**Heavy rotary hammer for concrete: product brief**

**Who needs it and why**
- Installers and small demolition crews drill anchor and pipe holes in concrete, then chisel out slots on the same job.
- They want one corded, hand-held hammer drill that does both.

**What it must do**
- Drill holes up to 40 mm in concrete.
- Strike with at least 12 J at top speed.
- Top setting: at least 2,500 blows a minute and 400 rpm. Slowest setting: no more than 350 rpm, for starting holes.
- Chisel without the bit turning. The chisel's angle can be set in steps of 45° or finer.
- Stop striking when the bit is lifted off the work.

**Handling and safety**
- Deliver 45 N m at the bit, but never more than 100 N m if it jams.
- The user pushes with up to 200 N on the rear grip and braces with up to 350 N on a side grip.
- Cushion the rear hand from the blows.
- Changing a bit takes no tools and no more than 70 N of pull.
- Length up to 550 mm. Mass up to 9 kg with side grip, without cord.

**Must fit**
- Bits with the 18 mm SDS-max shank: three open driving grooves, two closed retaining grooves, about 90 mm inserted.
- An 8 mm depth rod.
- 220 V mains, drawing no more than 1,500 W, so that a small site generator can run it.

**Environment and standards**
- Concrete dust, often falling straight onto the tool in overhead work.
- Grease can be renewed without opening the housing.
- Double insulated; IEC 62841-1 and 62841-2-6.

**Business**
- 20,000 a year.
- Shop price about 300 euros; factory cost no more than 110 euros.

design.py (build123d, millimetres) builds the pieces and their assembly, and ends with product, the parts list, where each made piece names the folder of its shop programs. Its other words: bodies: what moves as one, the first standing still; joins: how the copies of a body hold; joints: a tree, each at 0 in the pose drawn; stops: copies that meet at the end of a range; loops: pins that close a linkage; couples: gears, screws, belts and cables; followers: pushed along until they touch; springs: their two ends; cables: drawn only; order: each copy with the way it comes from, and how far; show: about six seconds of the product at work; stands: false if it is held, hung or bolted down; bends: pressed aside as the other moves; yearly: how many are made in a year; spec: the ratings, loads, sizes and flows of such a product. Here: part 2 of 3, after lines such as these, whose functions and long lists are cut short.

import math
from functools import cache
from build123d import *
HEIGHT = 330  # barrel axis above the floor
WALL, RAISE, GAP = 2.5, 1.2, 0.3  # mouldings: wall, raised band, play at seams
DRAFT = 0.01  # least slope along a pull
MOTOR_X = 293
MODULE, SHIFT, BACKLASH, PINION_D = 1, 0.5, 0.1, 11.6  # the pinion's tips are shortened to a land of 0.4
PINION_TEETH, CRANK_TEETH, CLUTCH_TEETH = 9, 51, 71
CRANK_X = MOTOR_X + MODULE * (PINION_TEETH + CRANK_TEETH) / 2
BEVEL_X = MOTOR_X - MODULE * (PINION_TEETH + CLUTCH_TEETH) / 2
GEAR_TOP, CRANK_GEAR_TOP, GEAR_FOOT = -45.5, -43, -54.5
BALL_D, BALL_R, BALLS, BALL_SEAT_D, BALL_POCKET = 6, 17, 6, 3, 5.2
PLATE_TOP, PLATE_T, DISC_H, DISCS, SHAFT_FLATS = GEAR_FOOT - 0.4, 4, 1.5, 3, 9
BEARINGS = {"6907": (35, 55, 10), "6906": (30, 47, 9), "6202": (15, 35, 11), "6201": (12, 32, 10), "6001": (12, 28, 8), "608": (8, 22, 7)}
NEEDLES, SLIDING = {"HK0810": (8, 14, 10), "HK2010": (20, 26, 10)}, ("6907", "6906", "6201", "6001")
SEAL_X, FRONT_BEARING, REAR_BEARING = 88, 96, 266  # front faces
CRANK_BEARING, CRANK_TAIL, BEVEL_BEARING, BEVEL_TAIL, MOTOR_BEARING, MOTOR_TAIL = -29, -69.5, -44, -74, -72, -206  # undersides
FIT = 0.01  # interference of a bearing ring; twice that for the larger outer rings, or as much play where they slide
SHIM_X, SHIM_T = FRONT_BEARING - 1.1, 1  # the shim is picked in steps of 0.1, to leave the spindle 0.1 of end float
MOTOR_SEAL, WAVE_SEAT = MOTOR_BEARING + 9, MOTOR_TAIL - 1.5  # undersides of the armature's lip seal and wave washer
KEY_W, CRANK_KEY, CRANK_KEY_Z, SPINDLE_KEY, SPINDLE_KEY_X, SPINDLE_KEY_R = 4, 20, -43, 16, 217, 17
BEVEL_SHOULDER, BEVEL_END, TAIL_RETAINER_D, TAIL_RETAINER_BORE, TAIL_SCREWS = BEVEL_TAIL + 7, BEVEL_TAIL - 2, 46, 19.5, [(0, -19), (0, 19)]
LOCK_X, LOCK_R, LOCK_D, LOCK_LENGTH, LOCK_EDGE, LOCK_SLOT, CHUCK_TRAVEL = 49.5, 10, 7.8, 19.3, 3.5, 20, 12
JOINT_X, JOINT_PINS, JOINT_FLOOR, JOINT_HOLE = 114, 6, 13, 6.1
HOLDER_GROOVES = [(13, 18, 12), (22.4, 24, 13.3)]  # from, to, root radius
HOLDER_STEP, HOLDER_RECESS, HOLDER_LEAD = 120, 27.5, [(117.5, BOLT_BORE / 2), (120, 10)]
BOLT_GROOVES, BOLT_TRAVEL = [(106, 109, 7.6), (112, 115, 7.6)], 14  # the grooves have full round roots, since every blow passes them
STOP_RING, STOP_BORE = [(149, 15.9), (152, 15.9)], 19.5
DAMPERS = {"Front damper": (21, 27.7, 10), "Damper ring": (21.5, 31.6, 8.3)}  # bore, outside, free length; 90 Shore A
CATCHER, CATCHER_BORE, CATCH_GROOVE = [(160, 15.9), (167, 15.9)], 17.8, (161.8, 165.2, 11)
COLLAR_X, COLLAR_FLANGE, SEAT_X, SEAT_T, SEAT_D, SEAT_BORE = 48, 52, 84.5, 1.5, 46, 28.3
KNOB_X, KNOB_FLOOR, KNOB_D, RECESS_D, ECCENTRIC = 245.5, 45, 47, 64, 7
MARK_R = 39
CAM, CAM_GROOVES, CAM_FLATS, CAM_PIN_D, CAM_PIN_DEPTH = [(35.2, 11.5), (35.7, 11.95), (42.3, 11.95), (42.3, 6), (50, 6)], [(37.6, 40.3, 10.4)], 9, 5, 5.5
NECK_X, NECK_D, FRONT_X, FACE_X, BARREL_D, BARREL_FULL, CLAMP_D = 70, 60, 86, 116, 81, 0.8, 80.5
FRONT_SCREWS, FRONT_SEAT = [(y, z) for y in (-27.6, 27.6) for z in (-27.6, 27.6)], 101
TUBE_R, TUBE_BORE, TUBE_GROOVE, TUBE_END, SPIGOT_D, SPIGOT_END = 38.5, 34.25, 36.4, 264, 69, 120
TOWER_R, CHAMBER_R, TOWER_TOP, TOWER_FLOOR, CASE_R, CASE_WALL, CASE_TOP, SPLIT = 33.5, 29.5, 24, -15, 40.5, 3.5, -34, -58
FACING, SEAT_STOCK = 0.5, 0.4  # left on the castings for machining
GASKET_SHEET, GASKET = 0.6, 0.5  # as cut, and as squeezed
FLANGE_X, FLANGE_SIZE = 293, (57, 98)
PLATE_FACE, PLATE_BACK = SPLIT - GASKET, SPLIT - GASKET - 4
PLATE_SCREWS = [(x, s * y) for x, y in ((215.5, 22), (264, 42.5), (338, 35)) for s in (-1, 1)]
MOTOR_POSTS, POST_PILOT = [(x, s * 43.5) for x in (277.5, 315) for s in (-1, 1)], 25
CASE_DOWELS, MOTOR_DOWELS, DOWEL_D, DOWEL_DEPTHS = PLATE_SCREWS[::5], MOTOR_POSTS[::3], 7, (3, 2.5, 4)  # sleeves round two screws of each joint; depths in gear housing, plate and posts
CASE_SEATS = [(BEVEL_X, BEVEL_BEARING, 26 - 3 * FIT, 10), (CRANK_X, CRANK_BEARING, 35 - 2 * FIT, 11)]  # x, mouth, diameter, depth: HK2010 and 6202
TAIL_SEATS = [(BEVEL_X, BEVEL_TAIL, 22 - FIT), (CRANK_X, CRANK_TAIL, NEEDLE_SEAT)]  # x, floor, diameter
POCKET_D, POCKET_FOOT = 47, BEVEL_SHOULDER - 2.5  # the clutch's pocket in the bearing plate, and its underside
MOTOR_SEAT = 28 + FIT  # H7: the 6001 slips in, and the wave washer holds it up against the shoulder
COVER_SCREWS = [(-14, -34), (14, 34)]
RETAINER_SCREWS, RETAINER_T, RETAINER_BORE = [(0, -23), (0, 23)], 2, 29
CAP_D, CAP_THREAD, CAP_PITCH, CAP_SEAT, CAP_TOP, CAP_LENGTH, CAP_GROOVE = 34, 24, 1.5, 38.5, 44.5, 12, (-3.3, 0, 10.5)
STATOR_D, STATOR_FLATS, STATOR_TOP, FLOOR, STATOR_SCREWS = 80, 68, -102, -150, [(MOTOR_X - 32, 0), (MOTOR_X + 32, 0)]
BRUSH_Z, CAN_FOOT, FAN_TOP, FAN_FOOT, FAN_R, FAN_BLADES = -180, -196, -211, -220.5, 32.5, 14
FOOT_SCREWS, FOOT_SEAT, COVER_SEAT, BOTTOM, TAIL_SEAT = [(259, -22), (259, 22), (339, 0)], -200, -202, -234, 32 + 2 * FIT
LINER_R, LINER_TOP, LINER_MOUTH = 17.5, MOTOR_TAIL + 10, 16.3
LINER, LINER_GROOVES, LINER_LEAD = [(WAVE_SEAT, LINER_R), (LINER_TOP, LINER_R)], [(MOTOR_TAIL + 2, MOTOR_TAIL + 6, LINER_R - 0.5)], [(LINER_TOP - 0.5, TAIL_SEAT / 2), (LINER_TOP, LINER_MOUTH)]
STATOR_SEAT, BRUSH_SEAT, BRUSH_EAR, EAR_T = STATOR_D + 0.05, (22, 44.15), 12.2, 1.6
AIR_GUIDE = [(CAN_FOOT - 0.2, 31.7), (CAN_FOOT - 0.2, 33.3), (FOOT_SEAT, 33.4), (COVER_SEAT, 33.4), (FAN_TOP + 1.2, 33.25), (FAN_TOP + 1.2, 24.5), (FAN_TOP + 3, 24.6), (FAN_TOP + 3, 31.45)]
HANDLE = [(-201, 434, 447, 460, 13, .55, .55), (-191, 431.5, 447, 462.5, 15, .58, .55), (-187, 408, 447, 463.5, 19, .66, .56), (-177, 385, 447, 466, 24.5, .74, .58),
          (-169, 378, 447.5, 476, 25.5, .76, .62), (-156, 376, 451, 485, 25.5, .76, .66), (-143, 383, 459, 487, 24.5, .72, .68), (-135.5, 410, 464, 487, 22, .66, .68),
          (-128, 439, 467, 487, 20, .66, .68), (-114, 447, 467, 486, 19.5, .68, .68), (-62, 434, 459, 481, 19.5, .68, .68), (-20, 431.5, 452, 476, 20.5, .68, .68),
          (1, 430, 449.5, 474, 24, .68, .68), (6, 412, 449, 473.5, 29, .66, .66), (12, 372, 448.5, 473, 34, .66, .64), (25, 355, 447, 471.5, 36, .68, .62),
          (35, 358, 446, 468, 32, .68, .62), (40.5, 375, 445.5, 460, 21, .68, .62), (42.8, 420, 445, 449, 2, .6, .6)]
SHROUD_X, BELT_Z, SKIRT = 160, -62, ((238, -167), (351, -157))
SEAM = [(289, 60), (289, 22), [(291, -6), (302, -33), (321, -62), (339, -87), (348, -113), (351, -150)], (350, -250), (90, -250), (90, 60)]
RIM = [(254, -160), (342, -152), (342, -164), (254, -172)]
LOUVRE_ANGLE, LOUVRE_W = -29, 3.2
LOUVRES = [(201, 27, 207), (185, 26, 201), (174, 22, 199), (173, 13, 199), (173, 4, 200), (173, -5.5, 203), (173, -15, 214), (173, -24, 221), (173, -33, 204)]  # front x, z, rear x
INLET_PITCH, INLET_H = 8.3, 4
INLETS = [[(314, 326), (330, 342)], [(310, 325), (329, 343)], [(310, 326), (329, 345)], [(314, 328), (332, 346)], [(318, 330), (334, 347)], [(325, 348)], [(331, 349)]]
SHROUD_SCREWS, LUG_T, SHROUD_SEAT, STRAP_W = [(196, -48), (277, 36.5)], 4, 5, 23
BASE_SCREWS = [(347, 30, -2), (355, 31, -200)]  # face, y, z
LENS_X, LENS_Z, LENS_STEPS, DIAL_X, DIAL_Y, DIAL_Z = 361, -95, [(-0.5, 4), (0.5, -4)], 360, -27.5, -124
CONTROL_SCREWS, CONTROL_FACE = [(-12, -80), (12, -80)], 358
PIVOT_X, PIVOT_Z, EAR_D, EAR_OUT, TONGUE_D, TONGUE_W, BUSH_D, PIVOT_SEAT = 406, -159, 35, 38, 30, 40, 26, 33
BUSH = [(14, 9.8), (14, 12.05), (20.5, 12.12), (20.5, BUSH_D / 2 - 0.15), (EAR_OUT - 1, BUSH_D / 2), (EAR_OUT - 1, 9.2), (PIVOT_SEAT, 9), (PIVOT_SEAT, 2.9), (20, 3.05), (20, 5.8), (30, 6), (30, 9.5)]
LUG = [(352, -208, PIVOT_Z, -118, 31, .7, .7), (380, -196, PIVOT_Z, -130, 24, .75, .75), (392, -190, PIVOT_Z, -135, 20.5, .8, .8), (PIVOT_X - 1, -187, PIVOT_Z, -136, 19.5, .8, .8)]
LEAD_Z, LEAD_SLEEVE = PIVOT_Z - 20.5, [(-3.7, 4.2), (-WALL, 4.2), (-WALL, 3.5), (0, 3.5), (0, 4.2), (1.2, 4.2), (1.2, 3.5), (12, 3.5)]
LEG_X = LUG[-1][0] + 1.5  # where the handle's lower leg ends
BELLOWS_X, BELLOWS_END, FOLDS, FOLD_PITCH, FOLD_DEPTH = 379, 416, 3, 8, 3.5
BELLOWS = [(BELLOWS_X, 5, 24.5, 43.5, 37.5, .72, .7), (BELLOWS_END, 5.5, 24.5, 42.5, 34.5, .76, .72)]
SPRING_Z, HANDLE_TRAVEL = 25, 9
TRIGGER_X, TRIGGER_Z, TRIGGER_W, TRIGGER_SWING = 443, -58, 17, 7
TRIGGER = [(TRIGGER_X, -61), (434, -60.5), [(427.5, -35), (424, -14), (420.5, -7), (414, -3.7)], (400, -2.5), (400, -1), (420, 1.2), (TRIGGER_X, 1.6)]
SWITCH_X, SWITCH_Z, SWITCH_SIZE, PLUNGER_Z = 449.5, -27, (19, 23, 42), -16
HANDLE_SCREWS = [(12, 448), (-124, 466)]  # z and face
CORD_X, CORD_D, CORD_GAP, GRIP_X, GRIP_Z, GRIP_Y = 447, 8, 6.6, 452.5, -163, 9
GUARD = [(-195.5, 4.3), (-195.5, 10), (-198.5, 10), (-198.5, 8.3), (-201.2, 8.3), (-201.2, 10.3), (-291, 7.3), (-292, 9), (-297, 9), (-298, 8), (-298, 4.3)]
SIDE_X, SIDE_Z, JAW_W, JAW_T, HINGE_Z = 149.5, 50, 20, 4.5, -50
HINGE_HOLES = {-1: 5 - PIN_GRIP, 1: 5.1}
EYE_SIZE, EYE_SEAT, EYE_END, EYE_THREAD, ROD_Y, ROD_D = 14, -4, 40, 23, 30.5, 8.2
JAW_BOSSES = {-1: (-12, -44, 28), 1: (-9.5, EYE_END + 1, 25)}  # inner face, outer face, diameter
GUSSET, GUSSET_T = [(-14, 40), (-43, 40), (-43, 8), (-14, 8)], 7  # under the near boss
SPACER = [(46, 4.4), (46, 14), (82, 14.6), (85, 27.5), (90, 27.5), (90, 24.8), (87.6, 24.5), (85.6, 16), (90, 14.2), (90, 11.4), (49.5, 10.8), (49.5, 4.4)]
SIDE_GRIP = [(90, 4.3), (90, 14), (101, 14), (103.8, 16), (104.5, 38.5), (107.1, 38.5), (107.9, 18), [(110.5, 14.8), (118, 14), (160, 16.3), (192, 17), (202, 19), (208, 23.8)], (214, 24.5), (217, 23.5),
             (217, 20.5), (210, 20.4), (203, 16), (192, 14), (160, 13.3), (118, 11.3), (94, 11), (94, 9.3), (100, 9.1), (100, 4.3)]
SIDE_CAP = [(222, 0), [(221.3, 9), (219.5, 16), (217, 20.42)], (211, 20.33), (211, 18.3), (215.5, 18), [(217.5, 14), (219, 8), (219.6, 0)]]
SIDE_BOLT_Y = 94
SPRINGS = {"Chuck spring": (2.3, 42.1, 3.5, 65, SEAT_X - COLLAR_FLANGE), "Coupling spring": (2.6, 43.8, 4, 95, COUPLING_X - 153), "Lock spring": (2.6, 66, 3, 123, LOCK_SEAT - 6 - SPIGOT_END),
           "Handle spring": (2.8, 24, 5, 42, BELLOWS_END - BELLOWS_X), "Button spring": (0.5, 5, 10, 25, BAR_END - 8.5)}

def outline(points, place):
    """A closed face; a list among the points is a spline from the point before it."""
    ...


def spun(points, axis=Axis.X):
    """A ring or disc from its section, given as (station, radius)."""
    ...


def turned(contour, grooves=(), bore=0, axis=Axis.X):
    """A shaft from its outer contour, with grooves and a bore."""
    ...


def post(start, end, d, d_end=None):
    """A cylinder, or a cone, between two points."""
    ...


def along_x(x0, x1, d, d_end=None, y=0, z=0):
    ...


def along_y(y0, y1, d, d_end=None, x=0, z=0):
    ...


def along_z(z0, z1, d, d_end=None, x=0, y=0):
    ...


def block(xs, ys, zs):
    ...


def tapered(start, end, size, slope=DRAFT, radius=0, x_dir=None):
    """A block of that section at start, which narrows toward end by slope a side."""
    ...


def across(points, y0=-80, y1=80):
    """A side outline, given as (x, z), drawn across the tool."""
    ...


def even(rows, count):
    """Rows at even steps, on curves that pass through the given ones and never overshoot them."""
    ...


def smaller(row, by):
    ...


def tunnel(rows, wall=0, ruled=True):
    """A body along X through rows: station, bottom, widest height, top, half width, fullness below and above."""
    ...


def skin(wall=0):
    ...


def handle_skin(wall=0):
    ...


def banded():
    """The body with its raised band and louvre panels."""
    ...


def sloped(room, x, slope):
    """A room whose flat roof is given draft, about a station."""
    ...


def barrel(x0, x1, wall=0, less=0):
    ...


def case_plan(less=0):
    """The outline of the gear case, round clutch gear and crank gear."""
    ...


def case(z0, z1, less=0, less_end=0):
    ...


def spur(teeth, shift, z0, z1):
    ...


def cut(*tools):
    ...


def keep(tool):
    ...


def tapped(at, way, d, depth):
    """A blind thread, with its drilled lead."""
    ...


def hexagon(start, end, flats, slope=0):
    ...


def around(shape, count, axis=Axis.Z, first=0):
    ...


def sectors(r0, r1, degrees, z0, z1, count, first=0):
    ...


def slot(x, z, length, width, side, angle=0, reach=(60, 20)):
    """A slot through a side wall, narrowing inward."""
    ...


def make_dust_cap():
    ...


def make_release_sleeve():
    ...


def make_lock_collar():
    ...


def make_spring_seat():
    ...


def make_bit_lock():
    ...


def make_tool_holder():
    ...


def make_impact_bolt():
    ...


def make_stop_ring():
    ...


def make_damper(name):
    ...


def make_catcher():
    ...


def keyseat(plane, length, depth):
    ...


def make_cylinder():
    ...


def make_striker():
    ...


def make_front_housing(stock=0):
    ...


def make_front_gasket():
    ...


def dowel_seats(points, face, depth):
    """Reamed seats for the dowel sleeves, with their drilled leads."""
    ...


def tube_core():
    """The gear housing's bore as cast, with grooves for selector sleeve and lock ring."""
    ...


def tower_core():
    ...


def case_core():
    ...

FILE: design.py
def clamp_seat():
    """The band that the side handle's jaws grip, with a channel on each side for a shroud's strap."""
    a, b = SIDE_X - JAW_W / 2 + 0.1, SIDE_X + JAW_W / 2 - 0.1
    band = turned([(a, TUBE_R - 0.5), (a + 0.8, CLAMP_D / 2), (b - 0.8, CLAMP_D / 2), (b, TUBE_R - 0.5)])
    return band.cut(*(tapered((SIDE_X, s * 45, 0), (SIDE_X, s * 30, 0), (30, STRAP_W + 2), 0.05) for s in (-1, 1)))

def gear_casting():
    nose, foot, (face, base_y, base_z) = FACE_X - FACING, SPLIT - FACING, BASE_SCREWS[0]
    roof = Solid.extrude(outline([(-60, -90), (60, -90), (60, CASE_TOP - 1.2), (0, CASE_TOP), (-60, CASE_TOP - 1.2)], lambda y, z: Vector(200, y, z)), (200, 0, 0))
    with BuildPart() as casting:
        add(barrel(nose, 138, 2.1) & spun([(nose, 0), (nose, 46), (130, 46), (137, 37), (137, 0)]))
        add(turned([(133, TUBE_R - 1), (135, TUBE_R), (SHROUD_X + 2, TUBE_R), (SHROUD_X + 4, TUBE_R - 0.3), (TUBE_END + 1, 37.4), (TUBE_END + 4, 34), (TUBE_END + 6, 27), (TUBE_END + 13, 27), (TUBE_END + 16, 24.5), (CRANK_X - 15, 24.5)]))
        cut(along_z(TOWER_TOP, 30, 70, 71, x=CRANK_X))
        add([case(foot, CASE_TOP) & roof, along_z(foot, TOWER_TOP, 2 * TOWER_R - 0.4, x=CRANK_X), along_y(-33, -CAM[2][0], 32, 31.4, x=KNOB_X)])
        add([clamp_seat(), *(tapered((x, 0, z - math.copysign(5, z)), (x, s * LUG_T / 2, z - math.copysign(5, z)), (10, 19), 0.03, 4.5) for x, z in SHROUD_SCREWS for s in (-1, 1))])
        cut(*(along_y(-LUG_T / 2, LUG_T / 2, 4, x=x, z=z) for x, z in SHROUD_SCREWS))
        for x, y in PLATE_SCREWS:
            add(tapered((x, 0, SPLIT + 4), (x, y + math.copysign(5, y), SPLIT + 4), (12, 14), 0.02, 2) & block((200, 400), (-60, 60), (foot, 0)))
        for x, y in COVER_SCREWS:
            add(tapered((CRANK_X + x, y * 0.7, TOWER_TOP - 6), (CRANK_X + x, y + math.copysign(4.5, y), TOWER_TOP - 6), (9.6, 19), 0.02, 2) & block((200, 400), (-60, 60), (0, TOWER_TOP)))
        for s in (-1, 1):
            add(tapered((face - 7, s * 15, base_z), (face - 7, s * (base_y + 4.7), base_z), (20, 9.8), 0.02, 2) & block((200, face), (-60, 60), (-20, 20)))
        cut(tube_core(), tower_core(), case_core(), along_y(-43, -31, 24 - SEAT_STOCK, 24 - 2 * SEAT_STOCK, x=KNOB_X))
    return casting.part


def make_gear_housing():
    face, base_y, base_z = BASE_SCREWS[0]
    with BuildPart() as housing:
        add(gear_casting())
        keep(block((FACE_X, 400), (-60, 60), (SPLIT, 60)))
        cut(along_x(FACE_X, SPIGOT_END + 1, SPIGOT_D), along_x(TUBE_END, REAR_BEARING + 9, 47 + 2 * FIT), along_y(-45, -31, 24, x=KNOB_X))
        cut(*(along_z(z, z + depth, d, x=x) for x, z, d, depth in CASE_SEATS))
        cut(*(tapped((FACE_X, y, z), (1, 0, 0), 5, 12) for y, z in FRONT_SCREWS), *(along_z(SPLIT, SPLIT + 12, 5, x=x, y=y) for x, y in PLATE_SCREWS))
        cut(*(tapped((CRANK_X + x, y, TOWER_TOP), (0, 0, -1), 4, 10.5) for x, y in COVER_SCREWS), *(tapped((CRANK_X + x, y, CRANK_BEARING), (0, 0, 1), 4, 9.5) for x, y in RETAINER_SCREWS))
        cut(*(tapped((face, s * base_y, base_z), (-1, 0, 0), 5, 10.5) for s in (-1, 1)), *dowel_seats(CASE_DOWELS, SPLIT, DOWEL_DEPTHS[0]))
    return housing.part


def joint_plan():
    """The gear case with the lugs of its six screws."""
    with BuildSketch() as plan:
        add(case_plan())
        for x, y in PLATE_SCREWS[1::2]:
            with Locations((x, 0)):
                SlotCenterToCenter(2 * y, 11, rotation=90)
    return plan.sketch.face()


def flange_plan():
    with BuildSketch() as plan:
        add(joint_plan())
        with Locations((FLANGE_X, 0)):
            RectangleRounded(*FLANGE_SIZE, 6)
    return plan.sketch.face()


def make_gasket():
    with BuildPart() as gasket:
        with BuildSketch():
            add(joint_plan())
            add(case_plan(CASE_WALL), mode=Mode.SUBTRACT)
            with Locations(*PLATE_SCREWS):
                Circle(DOWEL_D / 2 + 0.1, mode=Mode.SUBTRACT)
        extrude(amount=GASKET_SHEET)
    return gasket.part

def make_bearing_plate():
    with BuildPart() as plate:
        extrude(Pos(0, 0, PLATE_FACE) * flange_plan(), PLATE_FACE - PLATE_BACK, dir=(0, 0, -1), taper=2)
        add(case(PLATE_FACE, PLATE_FACE + 2.5, 3.7, 3.8) - case(PLATE_FACE, PLATE_FACE + 2.5, 6.5, 6.4))  # the lip that centres it
        add([along_z(PLATE_BACK, POCKET_FOOT, 55, 54.4, x=BEVEL_X), along_z(PLATE_BACK, BEVEL_TAIL - 3.5, 29.6, 29, x=BEVEL_X), along_z(BEVEL_TAIL - 3.5, BEVEL_END - 3.5, 22, 21.8, x=BEVEL_X)])
        add([along_z(PLATE_BACK, MOTOR_BEARING, 35.4, 35, x=MOTOR_X), along_z(PLATE_BACK, CRANK_TAIL - 3.5, 21.6, 21, x=CRANK_X)])
        cut(along_z(BEVEL_SHOULDER + FACING, PLATE_FACE + 3, POCKET_D, POCKET_D + 0.6, x=BEVEL_X), along_z(BEVEL_SHOULDER, BEVEL_SHOULDER + FACING, POCKET_D, x=BEVEL_X))
        cut(*(along_z(POCKET_FOOT, BEVEL_SHOULDER, 4.5, 4.7, BEVEL_X + x, y) for x, y in TAIL_SCREWS))
        for (x, z, d), end in zip(TAIL_SEATS, (BEVEL_END, CRANK_TAIL)):
            cut(along_z(z, PLATE_FACE, d, x=x), along_z(end - 1, z, d - 5.2, d - 5, x=x))
        cut(*dowel_seats(CASE_DOWELS, PLATE_FACE, -DOWEL_DEPTHS[1]), *dowel_seats(MOTOR_DOWELS, PLATE_BACK, DOWEL_DEPTHS[1]))
        cut(along_z(MOTOR_BEARING, MOTOR_BEARING + 8, MOTOR_SEAT, x=MOTOR_X), along_z(MOTOR_BEARING + 8, PLATE_FACE, 22, x=MOTOR_X))
        cut(*(along_z(PLATE_BACK, PLATE_FACE, 5.4, 5.7, x, y) for x, y in PLATE_SCREWS + MOTOR_POSTS))
    return plate.part


def make_crank_cover():
    neck = CAP_SEAT - TOWER_TOP
    with BuildPart() as cover:
        with BuildSketch():
            Circle(TOWER_R)
            SlotCenterPoint((0, 0), COVER_SCREWS[1], 9.6)
        extrude(amount=3)
        add([along_z(3, neck, 31, 30.6), spun([(0, 29.5), (-4, 29.4), (-4, 27.1), (0, 27)], Axis.Z)])
        cut(along_z(0, neck, CAP_THREAD), along_z(neck - 3, neck, 25.1, 25.2), *(along_z(0, 3, 4.5, x=x, y=y) for x, y in COVER_SCREWS))
    return cover.part


def make_grease_cap():
    top, r = CAP_TOP - CAP_SEAT, CAP_THREAD / 2
    with BuildPart() as cap:
        add(turned([(-CAP_LENGTH, r - 1), (1 - CAP_LENGTH, r), (0, r), (0, CAP_D / 2), (top - 2.3, CAP_D / 2 - 0.1), (top - 1.5, CAP_D / 2 - 1), (top - 0.6, 8)], [CAP_GROOVE], axis=Axis.Z))
        cut(hexagon((0, 0, top), (0, 0, -1.5), 14.3, DRAFT), along_z(-CAP_LENGTH, -4, 16.4, 16))
    return cap.part


# Body mouldings

def skirt_plane(down=0):
    """All that lies above the bottom cover."""
    (x0, z0), (x1, z1) = SKIRT
    return across([(2 * x0 - x1, 2 * z0 - z1 - down), (2 * x1 - x0, 2 * z1 - z0 - down), (2 * x1 - x0, 60), (2 * x0 - x1, 60)])


def drafted(x0, x1, side, z0=-100):
    """One side between two stations, whose ends lean inward from the parting."""
    return tapered(((x0 + x1) / 2, 0.1 * side, 0), ((x0 + x1) / 2, 70 * side, 0), (x1 - x0, 300), 1.2 * DRAFT) & block((0, 500), (-80, 80), (z0, 60))


def make_shroud(side):
    with BuildPart() as shroud:
        add(banded() & drafted(SHROUD_X, 330, side, BELT_Z + GAP))
        keep(across(SEAM))
        strap = along_x(135, SHROUD_X + 1.5, CLAMP_D - 2 * GAP) & tapered((SIDE_X, 30 * side, 0), (SIDE_X, 45 * side, 0), (40, STRAP_W), 0.02)  # under the jaw
        add([barrel(FACE_X - 1, SIDE_X) & drafted(FACE_X, SIDE_X - JAW_W / 2 - GAP, side), strap])
        room = skin(WALL) & drafted(SHROUD_X + WALL, 400, side).moved(Pos(0, -side))
        if side < 0:
            add(along_y(-34, -KNOB_FLOOR - 0.6, RECESS_D + 8, RECESS_D + 2, x=KNOB_X))
            cut(along_y(-KNOB_FLOOR, -60, RECESS_D, RECESS_D + 4, x=KNOB_X))
            room -= along_y(WALL - KNOB_FLOOR, -60, RECESS_D + 4.6, RECESS_D + 9, x=KNOB_X)
        cut(room)
        cut(barrel(FACE_X - 1, SIDE_X, 1.8) & drafted(100, 137.3, side).moved(Pos(0, -side)), along_x(136, 175, 2 * TUBE_R))
        for x, z, end in LOUVRES:
            cut(slot((x + end) / 2, z + (end - x) / 2 * math.tan(math.radians(LOUVRE_ANGLE)), (end - x) / math.cos(math.radians(LOUVRE_ANGLE)), LOUVRE_W, side, LOUVRE_ANGLE, (56, 12)))
        for x, z in SHROUD_SCREWS:
            add(along_y(LUG_T / 2 * side, 50 * side, *((7.4, 8.4) if side < 0 else (11.4, 12.4)), x=x, z=z) & skin(WALL / 2))
            if side < 0:
                cut(along_y(0, -40, 3, 2.3, x=x, z=z) & skin(WALL - 0.3))
            else:
                cut(along_y(0, SHROUD_SEAT, 3.8, x=x, z=z), along_y(SHROUD_SEAT, 60, 7.2, 8.4, x=x, z=z))
        if side < 0:  # the cam's hole, and the track and three notches of the lock button
            track = [*sectors(17.2, 20.7, 180, 0, 5, 1, 90), *(block((17.3, 23), (-2.15, 2.15), (0, 5)).rotate(Axis.Z, a) for a in (0, 90, 180))]
            cut(*(Plane.XZ.offset(KNOB_FLOOR - 4).shift_origin((KNOB_X, 4 - KNOB_FLOOR, 0)) * t for t in track), along_y(-40, -50, 12.5, x=KNOB_X))
            cut(slot(KNOB_X - MARK_R, 0, 7, 2, side) - skin(0.7), slot(KNOB_X + MARK_R, 0, 7, 2, side) - skin(), slot(KNOB_X, 28, 5.5, 2, side, 90, (46, KNOB_FLOOR - 0.6)))
    return shroud.part


def make_left_shroud():
    return make_shroud(-1)


def make_right_shroud():
    return make_shroud(1)


def leg_pilots():
    face, y, z = BASE_SCREWS[1]
    return [along_x(face + 40, face - 15, 4.2, 3.05, s * y, z) for s in (-1, 1)]


def brush_bore(side, reach=50):
    """With two flats that keep the holder from turning; it grips at its inner end."""
    start, end = ((MOTOR_X, side * y, BRUSH_Z) for y in (BRUSH_SEAT[0] - 1, reach))
    return post(start, end, 13.88, 13.88 + 2 * DRAFT * (reach - BRUSH_SEAT[0])) & tapered(start, end, (20, 12), -DRAFT)


def brush_pilot(side, reach=50):
    return along_y(side * 35.5, side * reach, 2.7, 2.7 + 2 * DRAFT * (reach - 35.5), x=MOTOR_X, z=BRUSH_Z + BRUSH_EAR)


def brush_hollow(side, more=0):
    return tapered((MOTOR_X, side * 29.2, CAN_FOOT - more), (MOTOR_X, side * 29.2, BRUSH_Z - 8.5 + more), (14.4 + 2 * more, 9.4 + 2 * more), radius=1)


def stator_ribs():
    """Four ribs that are bored to the stator's size, in line with the tail bearing and the dowel sleeves."""
    return [tapered((x, s * y, FLOOR - 1), (x, s * y, STATOR_TOP - 2), size) for x, y, size in ((250, 12, (16, 3)), (317.5, 34, (3, 12))) for s in (-1, 1)]


def make_bearing_liner():
    with BuildPart() as liner:
        add(turned(LINER, LINER_GROOVES, TAIL_SEAT, Axis.Z))
        cut(turned(LINER_LEAD, axis=Axis.Z))
    return liner.part


def make_motor_housing():
    upright, post_foot = Axis((MOTOR_X, 0, 0), (0, 0, 1)), PLATE_BACK - POST_PILOT
    with BuildPart() as housing:
        add(banded() & block((150, 360), (-70, 70), (-180, BELT_Z)))
        keep(across(SEAM))
        keep(skirt_plane())
        cut(skin(WALL))
        baffle = tapered((349, 0, FLOOR - 1), (349, 0, SKIRT[1][1]), (2.6, 120))  # keeps the fan's air from the inlets
        posts = [part for x, y in MOTOR_POSTS for wall in [y + math.copysign(6, y)] for part in (
            tapered((x, wall, FLOOR - 1), (x, wall, post_foot - 8), (12.2, 24.2), radius=5.8), along_z(post_foot - 9, PLATE_BACK, 10.9, 10.2, x, y), tapered((x, wall, post_foot - 9), (x, wall, PLATE_BACK), (5.2, 9)))]
        add([part & skin(WALL / 2) for part in (block((230, 350.5), (-60, 60), (FLOOR - 3, FLOOR)), baffle, *posts, *stator_ribs())])
        cut(along_z(FLOOR, STATOR_TOP, STATOR_SEAT, x=MOTOR_X), *dowel_seats(MOTOR_DOWELS, PLATE_BACK, -DOWEL_DEPTHS[2]))
        for x, y in MOTOR_POSTS:
            cut(along_z(PLATE_BACK, post_foot, 4.1, 3.6, x, y), along_z(post_foot - WALL, SKIRT[0][1], 5.4, 6.8, x, y))
        add(spun([(FLOOR - 1, 0), (FLOOR - 1, 37.5), (CAN_FOOT, 37), (CAN_FOOT, LINER_R + WALL + 0.2), (WAVE_SEAT - WALL, LINER_R + WALL), (WAVE_SEAT - WALL, 0)], upright))
        add(tapered((MOTOR_X, 0, FLOOR - 1), (MOTOR_X, 0, BRUSH_Z - 8.7), (20, 88.6), radius=3))
        cut(spun([(FLOOR, 0), (FLOOR, 34.5), (CAN_FOOT + 3, 34), (CAN_FOOT + 3, LINER_MOUTH + 0.5), (LINER_TOP, LINER_MOUTH), (WAVE_SEAT, LINER_MOUTH), (WAVE_SEAT, 12), (WAVE_SEAT - 3, 12), (WAVE_SEAT - 3, 0)], upright))
        cut(turned(LINER, LINER_GROOVES, axis=Axis.Z).moved(Pos(MOTOR_X, 0)))
        cut(tapered((MOTOR_X, 0, FLOOR), (MOTOR_X, 0, BRUSH_Z + 8.5), (15.3, 82), radius=1))
        cut(*(Pos(MOTOR_X, 0) * window for window in sectors(20.5, 32, 56, CAN_FOOT, CAN_FOOT + 3, 4, 45)))
        for s in (-1, 1):  # the brush holders' sleeves, and the bosses of their screws
            add([tapered((MOTOR_X, s * (BRUSH_SEAT[0] + 6.8), CAN_FOOT), (MOTOR_X, s * (BRUSH_SEAT[0] + 6.8), BRUSH_Z + 8.5), (19.4, 13.6)),
                 tapered((MOTOR_X, s * 38, BRUSH_Z + 8), (MOTOR_X, s * 38, BRUSH_Z + BRUSH_EAR + 3.7), (7.4, 8))])
            cut(brush_bore(s), brush_pilot(s), brush_hollow(s))
        for x, y in STATOR_SCREWS:
            add(along_z(FLOOR, CAN_FOOT, 8.6, 9.5, x, y))
            cut(along_z(FLOOR, FLOOR - 19, 3.95, 3.55, x, y), along_z(FLOOR - 21.5, CAN_FOOT, 4, 4.6, x, y))
        for x, y in FOOT_SCREWS:
            add(along_z(FLOOR - 1, FOOT_SEAT, 9.5, 8.5, x, y))
            cut(along_z(FLOOR, FOOT_SEAT + 19, 4.8, 4, x, y), along_z(FOOT_SEAT, FOOT_SEAT + 16.5, 3.4, 3.05, x, y))
        face, y, z = BASE_SCREWS[1]
        for s in (-1, 1):
            add(tapered((face - 8.6, s * y, FLOOR), (face - 8.6, s * y, z - 4.5), (18, 10.5), radius=2))
            cut(tapered((face - 8.6, s * y, FLOOR), (face - 8.6, s * y, z + 4.5), (13, 5.5), radius=1))
        cut(*leg_pilots())
    return housing.part


@cache
def cover_room(wall):
    return skin(wall) & Pos(-wall, 0) * across(SEAM)


def make_bottom_cover():
    with BuildPart() as cover:
        add([banded() & block((230, 360), (-70, 70), (-240, -150)), skin(-RAISE - 0.8) & across(RIM)])
        keep(across(SEAM))
        cut(skirt_plane(GAP))
        cut(cover_room(WALL))
        cut(*(tapered((350, s * BASE_SCREWS[1][1], -150), (350, s * BASE_SCREWS[1][1], BASE_SCREWS[1][2] - 5), (30, 11.2)) for s in (-1, 1)))
        for x, y in FOOT_SCREWS:
            outward = Vector(x - MOTOR_X, y).normalized()
            web = tapered(Vector(x, y, BOTTOM) + outward * 9, Vector(x, y, COVER_SEAT - 1) + outward * 9, (12, 3.2), x_dir=outward)
            add([part & cover_room(WALL / 2) for part in (along_z(COVER_SEAT, BOTTOM, 12.6, 13.4, x, y), web)])
            cut(along_z(COVER_SEAT, COVER_SEAT - 3, 4.5, x=x, y=y), along_z(COVER_SEAT - 3, BOTTOM - 1, 8.6, 9.3, x, y))
        with BuildSketch(Plane.XY.offset(BOTTOM)):  # air outlets
            with Locations((MOTOR_X, 0)):
                with PolarLocations(26, 24, 7.5):
                    SlotOverall(13, 3.5)
        extrude(amount=WALL + 0.5, mode=Mode.SUBTRACT)
    return cover.part


def make_air_guide():
    with BuildPart() as guide:
        add(spun(AIR_GUIDE, Axis.Z))
        with BuildSketch(Plane.XY.offset(COVER_SEAT)):
            for x, y in FOOT_SCREWS:
                ear = Vector(x - MOTOR_X, y)
                SlotCenterPoint(ear * 0.9, ear, 9)
            Circle(32.5, mode=Mode.SUBTRACT)
            with Locations(*((x - MOTOR_X, y) for x, y in FOOT_SCREWS)):
                Circle(2.25, mode=Mode.SUBTRACT)
        extrude(amount=FOOT_SEAT - COVER_SEAT)
    return guide.part


def make_fan():
    with BuildPart() as fan:
        add([along_z(FAN_FOOT, FAN_FOOT + WALL, 2 * FAN_R), along_z(FAN_FOOT, MOTOR_TAIL, 16.4, 16)])
        add(around(tapered((FAN_R - 8, 0, FAN_FOOT + 1), (FAN_R - 8, 0, FAN_TOP), (15, 1.8), 1.5 * DRAFT), FAN_BLADES))
        cut(along_z(FAN_FOOT, MOTOR_TAIL, 10.05, 10.45) & tapered((0, 0, MOTOR_TAIL), (0, 0, FAN_FOOT), (14, 8.45)))
    return fan.part


def bellows_row(x, less=0):
    t = (x - BELLOWS_X) / (BELLOWS_END - BELLOWS_X)
    return smaller([a + t * (b - a) for a, b in zip(*BELLOWS)], less)


def bellows_spigot(x0, x1):
    return tunnel([bellows_row(x0, 2), bellows_row(x1, 2.2)]) - tunnel([bellows_row(x0, 4.4), bellows_row(x1, 4.2)])


def base_openings(side):
    """What the side slides form in the handle base: air inlets, and on the left the windows of lenses and dial."""
    inlets = [slot((a + b) / 2, -0.5 - k * INLET_PITCH, b - a, INLET_H, side, reach=(60, 28)) for k, row in enumerate(INLETS) for a, b in row]
    lenses = [slot(LENS_X + dx, LENS_Z + dz, 14, 3.2, -1) for dx, dz in LENS_STEPS]
    return inlets + (lenses + [tapered((DIAL_X, -60, DIAL_Z), (DIAL_X, -26, DIAL_Z), (8, 30), radius=1.5)] if side < 0 else [])


def cap_opening():
    return along_z(36, 80, CAP_D + 0.6, CAP_D + 1.5, x=CRANK_X)


def base_room(wall=WALL):
    lug = tunnel([(LUG[0][0] - 2, *LUG[0][1:]), *LUG[1:-1], (LUG[-1][0] - wall, *LUG[-1][1:])], wall, False)
    return (sloped(skin(wall), SEAM[0][0], -DRAFT) - block((BELLOWS_X - wall - 0.5, 450), (-60, 60), (-20, 60))).fuse(lug)


def screw_pockets():
    return [tapered((face + 45, s * (y + 15), z), (face + 3, s * (y + 15), z), (39.6, 11.5), radius=2) for face, y, z in BASE_SCREWS for s in (-1, 1)]


def make_handle_base():
    with BuildPart() as base:
        add(banded() & block((280, 450), (-70, 70), (-240, 60)))
        cut(Pos(GAP, 0) * across(SEAM), block((BELLOWS_X, 460), (-60, 60), (-20, 60)))
        add([tunnel(LUG, ruled=False), tapered((368, 0, -103), (385, 0, -103), (30, 34), 0.03, 4) & skin(-RAISE)])
        cut(*(across(p) - skin(0.7) for p in ([(356, -20), (385, -20), (385, -59), (361, -59)], [(360, -72), (366, -72), (366, -83), (360, -83)])))  # label fields
        cut(block((335, 336), (-60, 60), (38, 50)) - skin(0.7))  # the seam beside the grease cap
        cut(base_room())
        for face, y, z in BASE_SCREWS:
            add([tapered((face + 45, s * (y + 15), z), (face, s * (y + 15), z), (44, 16.5), radius=3) & skin(WALL / 2) for s in (-1, 1)])
            cut(*(along_x(face, face + 4, 5.5, y=s * y, z=z) for s in (-1, 1)))
        cut(*screw_pockets())
        tongue = along_y(-TONGUE_W / 2, TONGUE_W / 2, TONGUE_D, x=PIVOT_X, z=PIVOT_Z)
        add([tongue.cut(*(block((LUG[-1][0], 430), (s * (TONGUE_W / 2 - 2.6), s * 30), (-180, -140)) for s in (-1, 1))), bellows_spigot(BELLOWS_X, BELLOWS_X + 4)])
        for s in (-1, 1):  # the tongue that carries the pivot bushes
            cut(along_y(1.5 * s, 21 * s, 24, 24.4, x=PIVOT_X, z=PIVOT_Z))
            add(along_y(0, TONGUE_W / 2 * s, 12.5, 12.1, x=PIVOT_X, z=PIVOT_Z))
        cut(*(along_y(0, 24 * s, 4.2, 4.4, x=PIVOT_X, z=PIVOT_Z) for s in (-1, 1)))
        for y, z in CONTROL_SCREWS:
            add(along_x(CONTROL_FACE, 380, 7.3, 7.8, y, z) & skin(WALL / 2))
            cut(along_x(CONTROL_FACE, CONTROL_FACE + 10.6, 2.8, 2.6, y, z))
        cut(*base_openings(-1), *base_openings(1), cap_opening())
        cut(along_x(370, 381, 14.6, z=SPRING_Z), along_x(400, 407, 7, z=LEAD_Z))
    return base.part


def make_indicator_lens():
    with BuildPart() as lens:
        add(slot(LENS_X, LENS_Z, 13.7, 2.95, -1) & skin())
        cut(skin(WALL))
    return lens.part


# Handles

def behind_seam(gap=0):
    """All that lies behind the seam of handle and cover."""
    line = [(r[2] + 0.8 + gap, r[0]) for r in even(HANDLE, 30)]
    side = [(line[0][0], -250), line[0], line[1:], (line[-1][0], 90), (540, 90), (540, -250)]
    return Solid.make_loft([outline(side, lambda x, z: Vector(x, y, z)).outer_wire() for y in (-80, 80)], ruled=True)

def ear_gap():
    return tapered((PIVOT_X - 20, 0, PIVOT_Z), (LEG_X, 0, PIVOT_Z), (TONGUE_W + 4, 60), 0.04)


def bush_bores():
    return [along_y(s * 17, s * 40, BUSH_D + 0.02, BUSH_D + 0.45, x=PIVOT_X, z=PIVOT_Z) for s in (-1, 1)]


def trigger_window():
    return tapered((SWITCH_X, 0, -28.8), (410, 0, -28.8), (TRIGGER_W + 1.1, 67.3))


def make_main_handle():
    with BuildPart() as handle:
        add(handle_skin())
        cut(behind_seam(), block((340, BELLOWS_END), (-50, 50), (-10, 60)), block((340, LEG_X), (-50, 50), (-210, -100)))
        add([along_y(s * 12, s * EAR_OUT, EAR_D + 0.6, EAR_D - 0.2, x=PIVOT_X, z=PIVOT_Z) - ear_gap() for s in (-1, 1)])
        cut(sloped(handle_skin(WALL), CORD_X, 1.2 * DRAFT) - block((340, BELLOWS_END + WALL), (-50, 50), (-10, 60)))
        for s in (-1, 1):
            add(tapered((424, s * 9.8, -31.5), (SWITCH_X, s * 9.8, -31.5), (3.2, 70)) & handle_skin(WALL / 2))  # trigger guides
        cut(trigger_window(), *bush_bores())
        cut(*(tapered((SWITCH_X, 0, z), (TRIGGER_X - 2.1, 0, z), (23, h)) for z, h in ((TRIGGER_Z, 4.4), (-1.6, 5.4))))
        stop = BELLOWS_X + HANDLE_TRAVEL
        add([bellows_spigot(BELLOWS_END, BELLOWS_END - 4), along_x(BELLOWS_END + 1, stop, 17.7, 16.9, z=SPRING_Z), along_x(stop, BELLOWS_X - 3, 11, 10.7, z=SPRING_Z)])
        cut(along_x(BELLOWS_END + 3, stop + 3, 12.6, 12, z=SPRING_Z), along_x(BELLOWS_X - 3, stop + 3, 4.55, 4.15, z=SPRING_Z))
        for z, face in HANDLE_SCREWS:
            add(along_x(face, face - 31, 8.2, 8.9, z=z) & handle_skin(WALL / 2))
            cut(along_x(face, face - 27, 3.3, 2.9, z=z) & handle_skin(WALL - 0.3))
        cut(along_z(-205, -197, 17, x=CORD_X))
    return handle.part


def make_handle_cover():
    with BuildPart() as cover:
        add(handle_skin() & behind_seam(GAP))
        cut(handle_skin(WALL))
        ribs = [tapered((490, 0, SWITCH_Z), (458, 0, SWITCH_Z), (2.4, 52)), tapered((490, 0, -18), (458, 0, -18), (50, 2.4)), tapered((490, 0, TRIGGER_Z), (TRIGGER_X + 2.2, 0, TRIGGER_Z), (22.8, 2.8)),
                tapered((490, 0, GRIP_Z), (GRIP_X + CORD_GAP, 0, GRIP_Z), (2 * GRIP_Y, 2.8)), *(along_x(GRIP_X, 490, 7.3, 8.1, s * GRIP_Y, GRIP_Z) for s in (-1, 1)),
                *(along_x(face, 490, 12.8, 13.6, z=z) for z, face in HANDLE_SCREWS)]
        add([rib & handle_skin(WALL / 2) for rib in ribs])
        cut(tapered((SWITCH_X, 0, SWITCH_Z), (SWITCH_X + SWITCH_SIZE[0], 0, SWITCH_Z), (SWITCH_SIZE[1] + 0.5, SWITCH_SIZE[2] + 0.5)))
        for z, face in HANDLE_SCREWS:
            cut(along_x(face, face + 3, 4.5, z=z), along_x(face + 3, 495, 8.6, 9.4, z=z))
        cut(*(along_x(GRIP_X, GRIP_X + 22, 2.8, 2.5, s * GRIP_Y, GRIP_Z) for s in (-1, 1)), along_z(-205, -197, 17, x=CORD_X))
    return cover.part


def trigger_hollows():
    hollow = Pos(WALL, 0, 1.8) * across(TRIGGER, -10, 10)
    return [hollow & tapered((TRIGGER_X, s * 3.6, -29.7), (400, s * 3.6, -29.7), (5.2, 57), 0.025) for s in (-1, 1)]


def make_trigger():
    with BuildPart() as trigger:
        add(across(TRIGGER, -10, 10) & tapered((TRIGGER_X, 0, -30), (395, 0, -30), (TRIGGER_W, 80), 0.03))
        cut(*trigger_hollows())
        add([along_y(s * 7, s * 11, 4, x=TRIGGER_X, z=z) for s in (-1, 1) for z in (TRIGGER_Z, -1.3)])  # pivots and stops
    return trigger.part


def bellows_rows():
    first = (BELLOWS_X + BELLOWS_END - FOLDS * FOLD_PITCH) / 2
    return [bellows_row(BELLOWS_X), *(bellows_row(first + k * FOLD_PITCH / 2, FOLD_DEPTH * (k % 2)) for k in range(2 * FOLDS + 1)), bellows_row(BELLOWS_END)]


def make_bellows():
    with BuildPart() as bellows:
        add(tunnel(bellows_rows()))
        cut(tunnel(bellows_rows(), 2))
    return bellows.part


def make_pivot_bush():
    with BuildPart() as bush:
        add(spun(BUSH, Axis.Z))
    return bush.part


def make_cord_guard():
    with BuildPart() as guard:
        add(spun(GUARD, Axis.Z))
    return guard.part


def make_cord_clamp():
    with BuildPart() as clamp:
        with BuildSketch():
            SlotCenterToCenter(2 * GRIP_Y, 8.4)
        extrude(amount=3.5, taper=1)
        cut(*(along_z(0, 4, 3.8, x=s * GRIP_Y) for s in (-1, 1)))
    return clamp.part


def boss_hollow(side):
    """The room in a jaw's boss: cored out in the near one, a square pocket for the rod eye in the far one."""
    inner, outer, _ = JAW_BOSSES[side]
    if side < 0:
        return along_y(inner + 1, outer + 4, 19.5, 18.3, z=SIDE_Z)
    return tapered((0, outer + 1, SIDE_Z), (0, EYE_SEAT, SIDE_Z), (EYE_SIZE + 1.4, EYE_SIZE + 1.4), 1.2 * DRAFT, 1.2)


def make_jaw(side):
    """Half of the side handle's clamp; the hinge is below, the cross bolt's boss above."""
    r, half, (inner, outer, d) = CLAMP_D / 2, JAW_W / 2, JAW_BOSSES[side]
    with BuildPart() as jaw:
        add(spun([(-half, 0), (-half, r + JAW_T - 0.3), (0, r + JAW_T), (half, r + JAW_T - 0.3), (half, 0)]))
        for end in (-half, half):
            add([along_x(0, end, 11.8, 11.4, z=HINGE_Z), tapered((0, side * 10, HINGE_Z + 5), (end, side * 10, HINGE_Z + 5), (22, 7), 0.02, x_dir=(0, side * 2, 1))])
        with BuildSketch(Plane.YZ):
            add(outline([(side * 60, -60), (-side * 8, -60), (-side * 8, -45), (side * 3, -45), (side * 11, -36), (inner, 36), (inner, 60), (side * 60, 60)], Vector))
        extrude(amount=15, both=True, taper=1.5, mode=Mode.INTERSECT)
        add(along_y(inner, outer, d, z=SIDE_Z))
        if side < 0:
            with BuildSketch(Plane.YZ):
                Polygon(*GUSSET, align=None)
            extrude(amount=GUSSET_T / 2, both=True, taper=2)
        cut(spun([(-15, 0), (-15, r + 0.2), (0, r), (15, r + 0.2), (15, 0)]), *(along_x(s * (half + 0.1), s * 15, 96, 97) for s in (-1, 1)))
        cut(along_x(0, side * 15, 12.4, 12.8, z=HINGE_Z), along_x(-15, 15, HINGE_HOLES[side], z=HINGE_Z))
        cut(along_y(-50, 45, 8.8, z=SIDE_Z), boss_hollow(side))
        if side > 0:
            cut(*(along_x(0, s * 15, ROD_D, ROD_D + 0.6, ROD_Y, SIDE_Z) for s in (-1, 1)))
    return jaw.part


def make_near_jaw():
    return make_jaw(-1)


def make_far_jaw():
    return make_jaw(1)


def make_rod_eye():
    """The cross bolt's nut; it pinches a depth rod when one is fitted."""
    with BuildPart() as eye:
        add(block((-EYE_SIZE / 2, EYE_SIZE / 2), (EYE_SEAT, EYE_END), (-EYE_SIZE / 2, EYE_SIZE / 2)))
        cut(along_y(EYE_SEAT, EYE_SEAT + EYE_THREAD, 8), along_y(EYE_SEAT, ROD_Y - 1, 6.8), along_x(-12, 12, ROD_D, y=ROD_Y - 1))
    return eye.part


def make_handle_spacer():
    with BuildPart() as spacer:
        add(spun(SPACER, Axis.Z))
    return spacer.part


def make_side_grip():
    with BuildPart() as grip:
        add(spun(SIDE_GRIP, Axis.Z))
        cut(hexagon((0, 0, SIDE_BOLT_Y + 7), (0, 0, SIDE_BOLT_Y), 13.05, DRAFT), *(along_z(100, 110, 6, x=s * 39) for s in (-1, 1)))
    return grip.part


def make_grip_cap():
    with BuildPart() as cap:
        add(spun(SIDE_CAP, Axis.Z))
    return cap.part


def make_spring(name):
    wire, outer, _, _, length = SPRINGS[name]
    return turned([(0, outer / 2), (length, outer / 2)], bore=outer - 2 * wire, axis=Axis.Z)


# Bought parts, to their sizes

def ring(bore, outside, height):
    return turned([(0, outside / 2), (height, outside / 2)], bore=bore, axis=Axis.Z)


def bearing(name):
    """Inner and outer ring; the row of balls is drawn where it alone keeps a sliding outer ring in place."""
    bore, outside, width = BEARINGS[name]
    track = bore + 0.32 * (outside - bore)
    balls, race = (Pos(0, 0, width / 2) * Solid.make_torus(track / 2, 0.12 * (outside - bore) + play) for play in (0, 0.02))
    inner, outer = ring(bore, track, width), ring(track + 0.6, outside, width)
    return (inner + balls, outer - race) if name in SLIDING else (inner, outer)


def needle_bearing(name):
    bore, outside, width = NEEDLES[name]
    return ring(bore + 0.02, outside, width)


def o_ring(bore, cord):
    return Solid.make_torus((bore + cord) / 2, cord / 2)


def circlip(groove, outside, thickness):
    return ring(groove, outside, thickness) - block((0, outside), (-0.08 * groove, 0.08 * groove), (0, thickness))


def dowel(d, length):
    return turned([(0, 0.4 * d), (0.1 * d, d / 2), (length - 0.1 * d, d / 2), (length, 0.4 * d)], axis=Axis.Z)


def cap_screw(d, length):
    head = 0.85 * d
    return turned([(-length, 0.38 * d), (0.12 * d - length, d / 2), (0, d / 2), (0, head), (0.9 * d, head), (d, head - 0.4)], axis=Axis.Z) - hexagon((0, 0, d), (0, 0, 0.45 * d), d - 1)


def button_screw(d, length):
    return turned([(-length, 0.38 * d), (0.12 * d - length, d / 2), (0, d / 2), (0, 0.95 * d), (0.1 * d, 0.95 * d), (0.55 * d, 0.45 * d)], axis=Axis.Z) - hexagon((0, 0, d), (0, 0, 0.22 * d), 0.625 * d)


def lock_nut():
    return hexagon((0, 0, 0), (0, 0, 6.8), 13).fuse(along_z(6.8, 9.2, 12.2, 10.4)) - along_z(0, 10, 8)


def pan_screw(d, length, tapping=True):
    r, h = (0.95 * d, 0.83 * d) if tapping else (d, 0.775 * d)
    tip = [(-length, 0.1 * d), (0.8 * d - length, d / 2)] if tapping else [(-length, 0.38 * d), (0.12 * d - length, d / 2)]
    cross = tapered((0, 0, h), (0, 0, 0.45 * h), (d, 0.25 * d), 0.1)
    return turned([*tip, (0, d / 2), (0, r), (0.5 * h, r), (h, 0.62 * r)], axis=Axis.Z).cut(cross, cross.rotate(Axis.Z, 90))


def make_disc_spring():
    return spun([(0, 14), (1, 14), (DISC_H, 6.1), (DISC_H - 1, 6.1)], Axis.Z)


def make_armature():
    foot = GEAR_FOOT - 4
    with BuildPart() as armature:
        add(spur(PINION_TEETH, SHIFT, foot, CRANK_GEAR_TOP + 0.5) & along_z(foot, 0, PINION_D))
        add(turned([(foot, PINION_D / 2 + 0.05), (foot - 0.5, 6), (MOTOR_BEARING, 6), (MOTOR_BEARING, 8), (-84, 8), (-87, 19), (-93, 22), (STATOR_TOP, 22), (STATOR_TOP, 24), (FLOOR, 24), (FLOOR, 22), (-160, 22), (-168, 16), (-168, 14), (-191, 14),
                    (-191, 8), (MOTOR_TAIL + 10, 8), (MOTOR_TAIL + 10, 6), (MOTOR_TAIL + 0.3, 6), (MOTOR_TAIL + 0.3, 5), (FAN_FOOT + 1, 5), (FAN_FOOT + 1, 4), (FAN_FOOT - 9.7, 4)], axis=Axis.Z))
        cut(*(block((-6, 6), (s * 4, s * 6), (FAN_FOOT + 1, MOTOR_TAIL + 0.3)) for s in (-1, 1)))
    return armature.part


def make_stator():
    with BuildPart() as stator:
        with BuildSketch(Plane.XY.offset(FLOOR)):
            Circle(STATOR_D / 2)
            Rectangle(STATOR_D, STATOR_FLATS, mode=Mode.INTERSECT)
            Circle(24.5, mode=Mode.SUBTRACT)
            with Locations(*((x - MOTOR_X, y) for x, y in STATOR_SCREWS)):
                Circle(2.6, mode=Mode.SUBTRACT)
        extrude(amount=STATOR_TOP - FLOOR)
        cut(*sectors(24, 32, 24, FLOOR, STATOR_TOP, 2, 28), *sectors(24, 32, 24, FLOOR, STATOR_TOP, 2, -28))
        add(sectors(25.5, 33, 96, FLOOR - 15, STATOR_TOP + 15, 2, 90))  # field coils
    return stator.part


def make_brush_holder():
    flange = BRUSH_SEAT[1]
    with BuildPart() as holder:
        add([turned([(17, 7), (flange, 7), (flange, 8.5), (48, 8.5)], axis=Axis.Z), block((-3.5, 3.5), (-5.5, 5.5), (14, 17)), block((-4, 4), (0, BRUSH_EAR + 4), (flange, flange + EAR_T))])
        cut(block((-9, 9), (-0.8, 0.8), (46.8, 48)), *(block((-8, 8), (s * 6, s * 8), (17, flange)) for s in (-1, 1)), along_z(flange, 48, 3.8, y=BRUSH_EAR))
    return holder.part


def make_controller():
    with BuildPart() as controller:
        add([block((349, 366), (-12, 12), (-140, -86)), block((349, DIAL_X - 3.3), (-31, 0), (-140, -86)), block((CONTROL_FACE - 3, CONTROL_FACE), (-16, 16), (-86, -76))])
        add([along_x(DIAL_X - 4, DIAL_X + 2, 5, y=DIAL_Y, z=DIAL_Z), *(along_y(-30, -34, 3, x=355, z=LENS_Z + dz) for _, dz in LENS_STEPS)])  # the dial's spindle and two lamps
        cut(*(along_x(350, 360, 3.8, y=y, z=z) for y, z in CONTROL_SCREWS))
    return controller.part


def make_speed_dial():
    with BuildPart() as dial:
        add(ring(5.1, 30, 6))
        cut(*around(along_z(0, 6, 1.6, x=15.2), 30))
    return dial.part


def make_switch():
    depth, width, height = SWITCH_SIZE
    return block((0, depth), (-width / 2, width / 2), (-height / 2, height / 2)) - along_x(0, 15, 6.2, z=PLUNGER_Z - SWITCH_Z)


def make_plunger():
    return turned([(0, 1), (1, 3), (14, 3)])


def make_plug():
    with BuildPart() as plug:
        add([turned([(0, 5), (16, 7), (24, 16), (44, 18)]) & block((0, 50), (-20, 20), (-9, 9)), *(along_x(44, 63, 4.8, y=y) for y in (-9.5, 9.5))])
    return plug.part


def at(x=0, y=0, z=0):
    return [x, y, z + HEIGHT]


def put(x=0, y=0, z=0, way=(0, 0, 1)):
    """The place of a piece whose own Z points that way."""
    return Plane(at(x, y, z), x_dir=(0, 1, 0) if way[0] else (1, 0, 0), z_dir=way).location


UP, DOWN, BACK, FORE, LEFT, RIGHT = (0, 0, 1), (0, 0, -1), (1, 0, 0), (-1, 0, 0), (0, -1, 0), (0, 1, 0)

if __name__ == "__main__":
    rings = {name: bearing(name) for name in BEARINGS}
    bit_lock, joint_pin, spindle_key, ball, disc = make_bit_lock(), dowel(6, 6), keyseat(Plane.XY, SPINDLE_KEY, KEY_W), Solid.make_sphere(BALL_D / 2), make_disc_spring()
    bolt_seal, piston_seal, brush, lens, bush = o_ring(15, 2), o_ring(22.5, 2), make_brush_holder(), make_indicator_lens(), make_pivot_bush()
    front_screw, plate_screw, base_screw, retainer_screw, m4_screw = cap_screw(5, 25), button_screw(5, 16), cap_screw(5, 12), button_screw(4, 10), pan_screw(4, 12, False)
    stator_screw, housing_screw, small_screw, pivot_screw = pan_screw(4.8, 65), pan_screw(4.2, 16), pan_screw(3.5, 13), pan_screw(5.5, 25)
    motor_screw, shroud_screw, brush_screw, tail_screw = pan_screw(4.8, 25), pan_screw(3.5, 19), pan_screw(3.5, 9.5), button_screw(4, 8)
    needle, dowel_sleeve = needle_bearing("HK0810"), ring(5.3, DOWEL_D, 6)
    knob = put(KNOB_X, -KNOB_FLOOR - GAP, way=LEFT)
    assembly = Compound(children=[
        put() * make_gear_housing(),  # Gear housing-1
        put() * make_front_housing(),  # Front housing-1
        put(FACE_X - (GASKET + GASKET_SHEET) / 2, way=BACK) * make_front_gasket(),  # Front gasket-1
        *[put(FRONT_SEAT, y, z, FORE) * front_screw for y, z in FRONT_SCREWS],  # Front screw
        put(SEAL_X, way=BACK) * ring(35, 51, 6),  # Oil seal-1
        put(SHIM_X, way=BACK) * ring(45, 55, SHIM_T),  # Shim ring-1
        put(FRONT_BEARING, way=BACK) * rings["6907"][0],  # Bearing 6907 inner-1
        put(FRONT_BEARING, way=BACK) * rings["6907"][1],  # Bearing 6907 outer-1
        put(REAR_BEARING, way=BACK) * rings["6906"][0],  # Bearing 6906 inner-1
        put(REAR_BEARING, way=BACK) * rings["6906"][1],  # Bearing 6906 outer-1
        put() * make_dust_cap(),  # Dust cap-1
        put() * make_release_sleeve(),  # Release sleeve-1
        put() * make_lock_collar(),  # Lock collar-1
        put(COLLAR_FLANGE, way=BACK) * make_spring("Chuck spring"),  # Chuck spring-1
        put(SEAT_X, way=BACK) * make_spring_seat(),  # Spring seat-1
        put(HOLDER_GROOVES[1][1] - 1.5, way=BACK) * circlip(26.6, 33, 1.5),  # Chuck circlip-1
        *[put(LOCK_X, s * (LOCK_R + 0.05), way=BACK) * bit_lock for s in (-1, 1)],  # Bit lock
        put() * make_tool_holder(),  # Tool holder-1
        put() * make_cylinder(),  # Cylinder-1
        *[put(JOINT_X) * Rot(360 * k / JOINT_PINS, 0, 0) * Pos(0, 0, JOINT_FLOOR) * joint_pin for k in range(JOINT_PINS)],  # Joint pin
        put(JOINT_X, way=BACK) * Solid.make_torus(20, 1, major_angle=350).rotate(Axis.Z, 50),  # Snap ring-1
        put() * make_impact_bolt(),  # Impact bolt-1
        *[put((a + b) / 2, way=BACK) * bolt_seal for a, b, _ in BOLT_GROOVES],  # Bolt O-ring
        put() * make_stop_ring(),  # Stop ring-1
        put(HOLDER_STEP, way=BACK) * make_damper("Front damper"),  # Front damper-1

        put((STOP_RING[-1][0] + CATCHER[0][0] - DAMPERS["Damper ring"][2]) / 2, way=BACK) * make_damper("Damper ring"),  # Damper ring-1
        put() * make_catcher(),  # Catcher-1
        put(sum(CATCH_GROOVE[:2]) / 2, way=BACK) * o_ring(16, 3),  # Catch ring-1
        put() * make_striker(),  # Striker-1
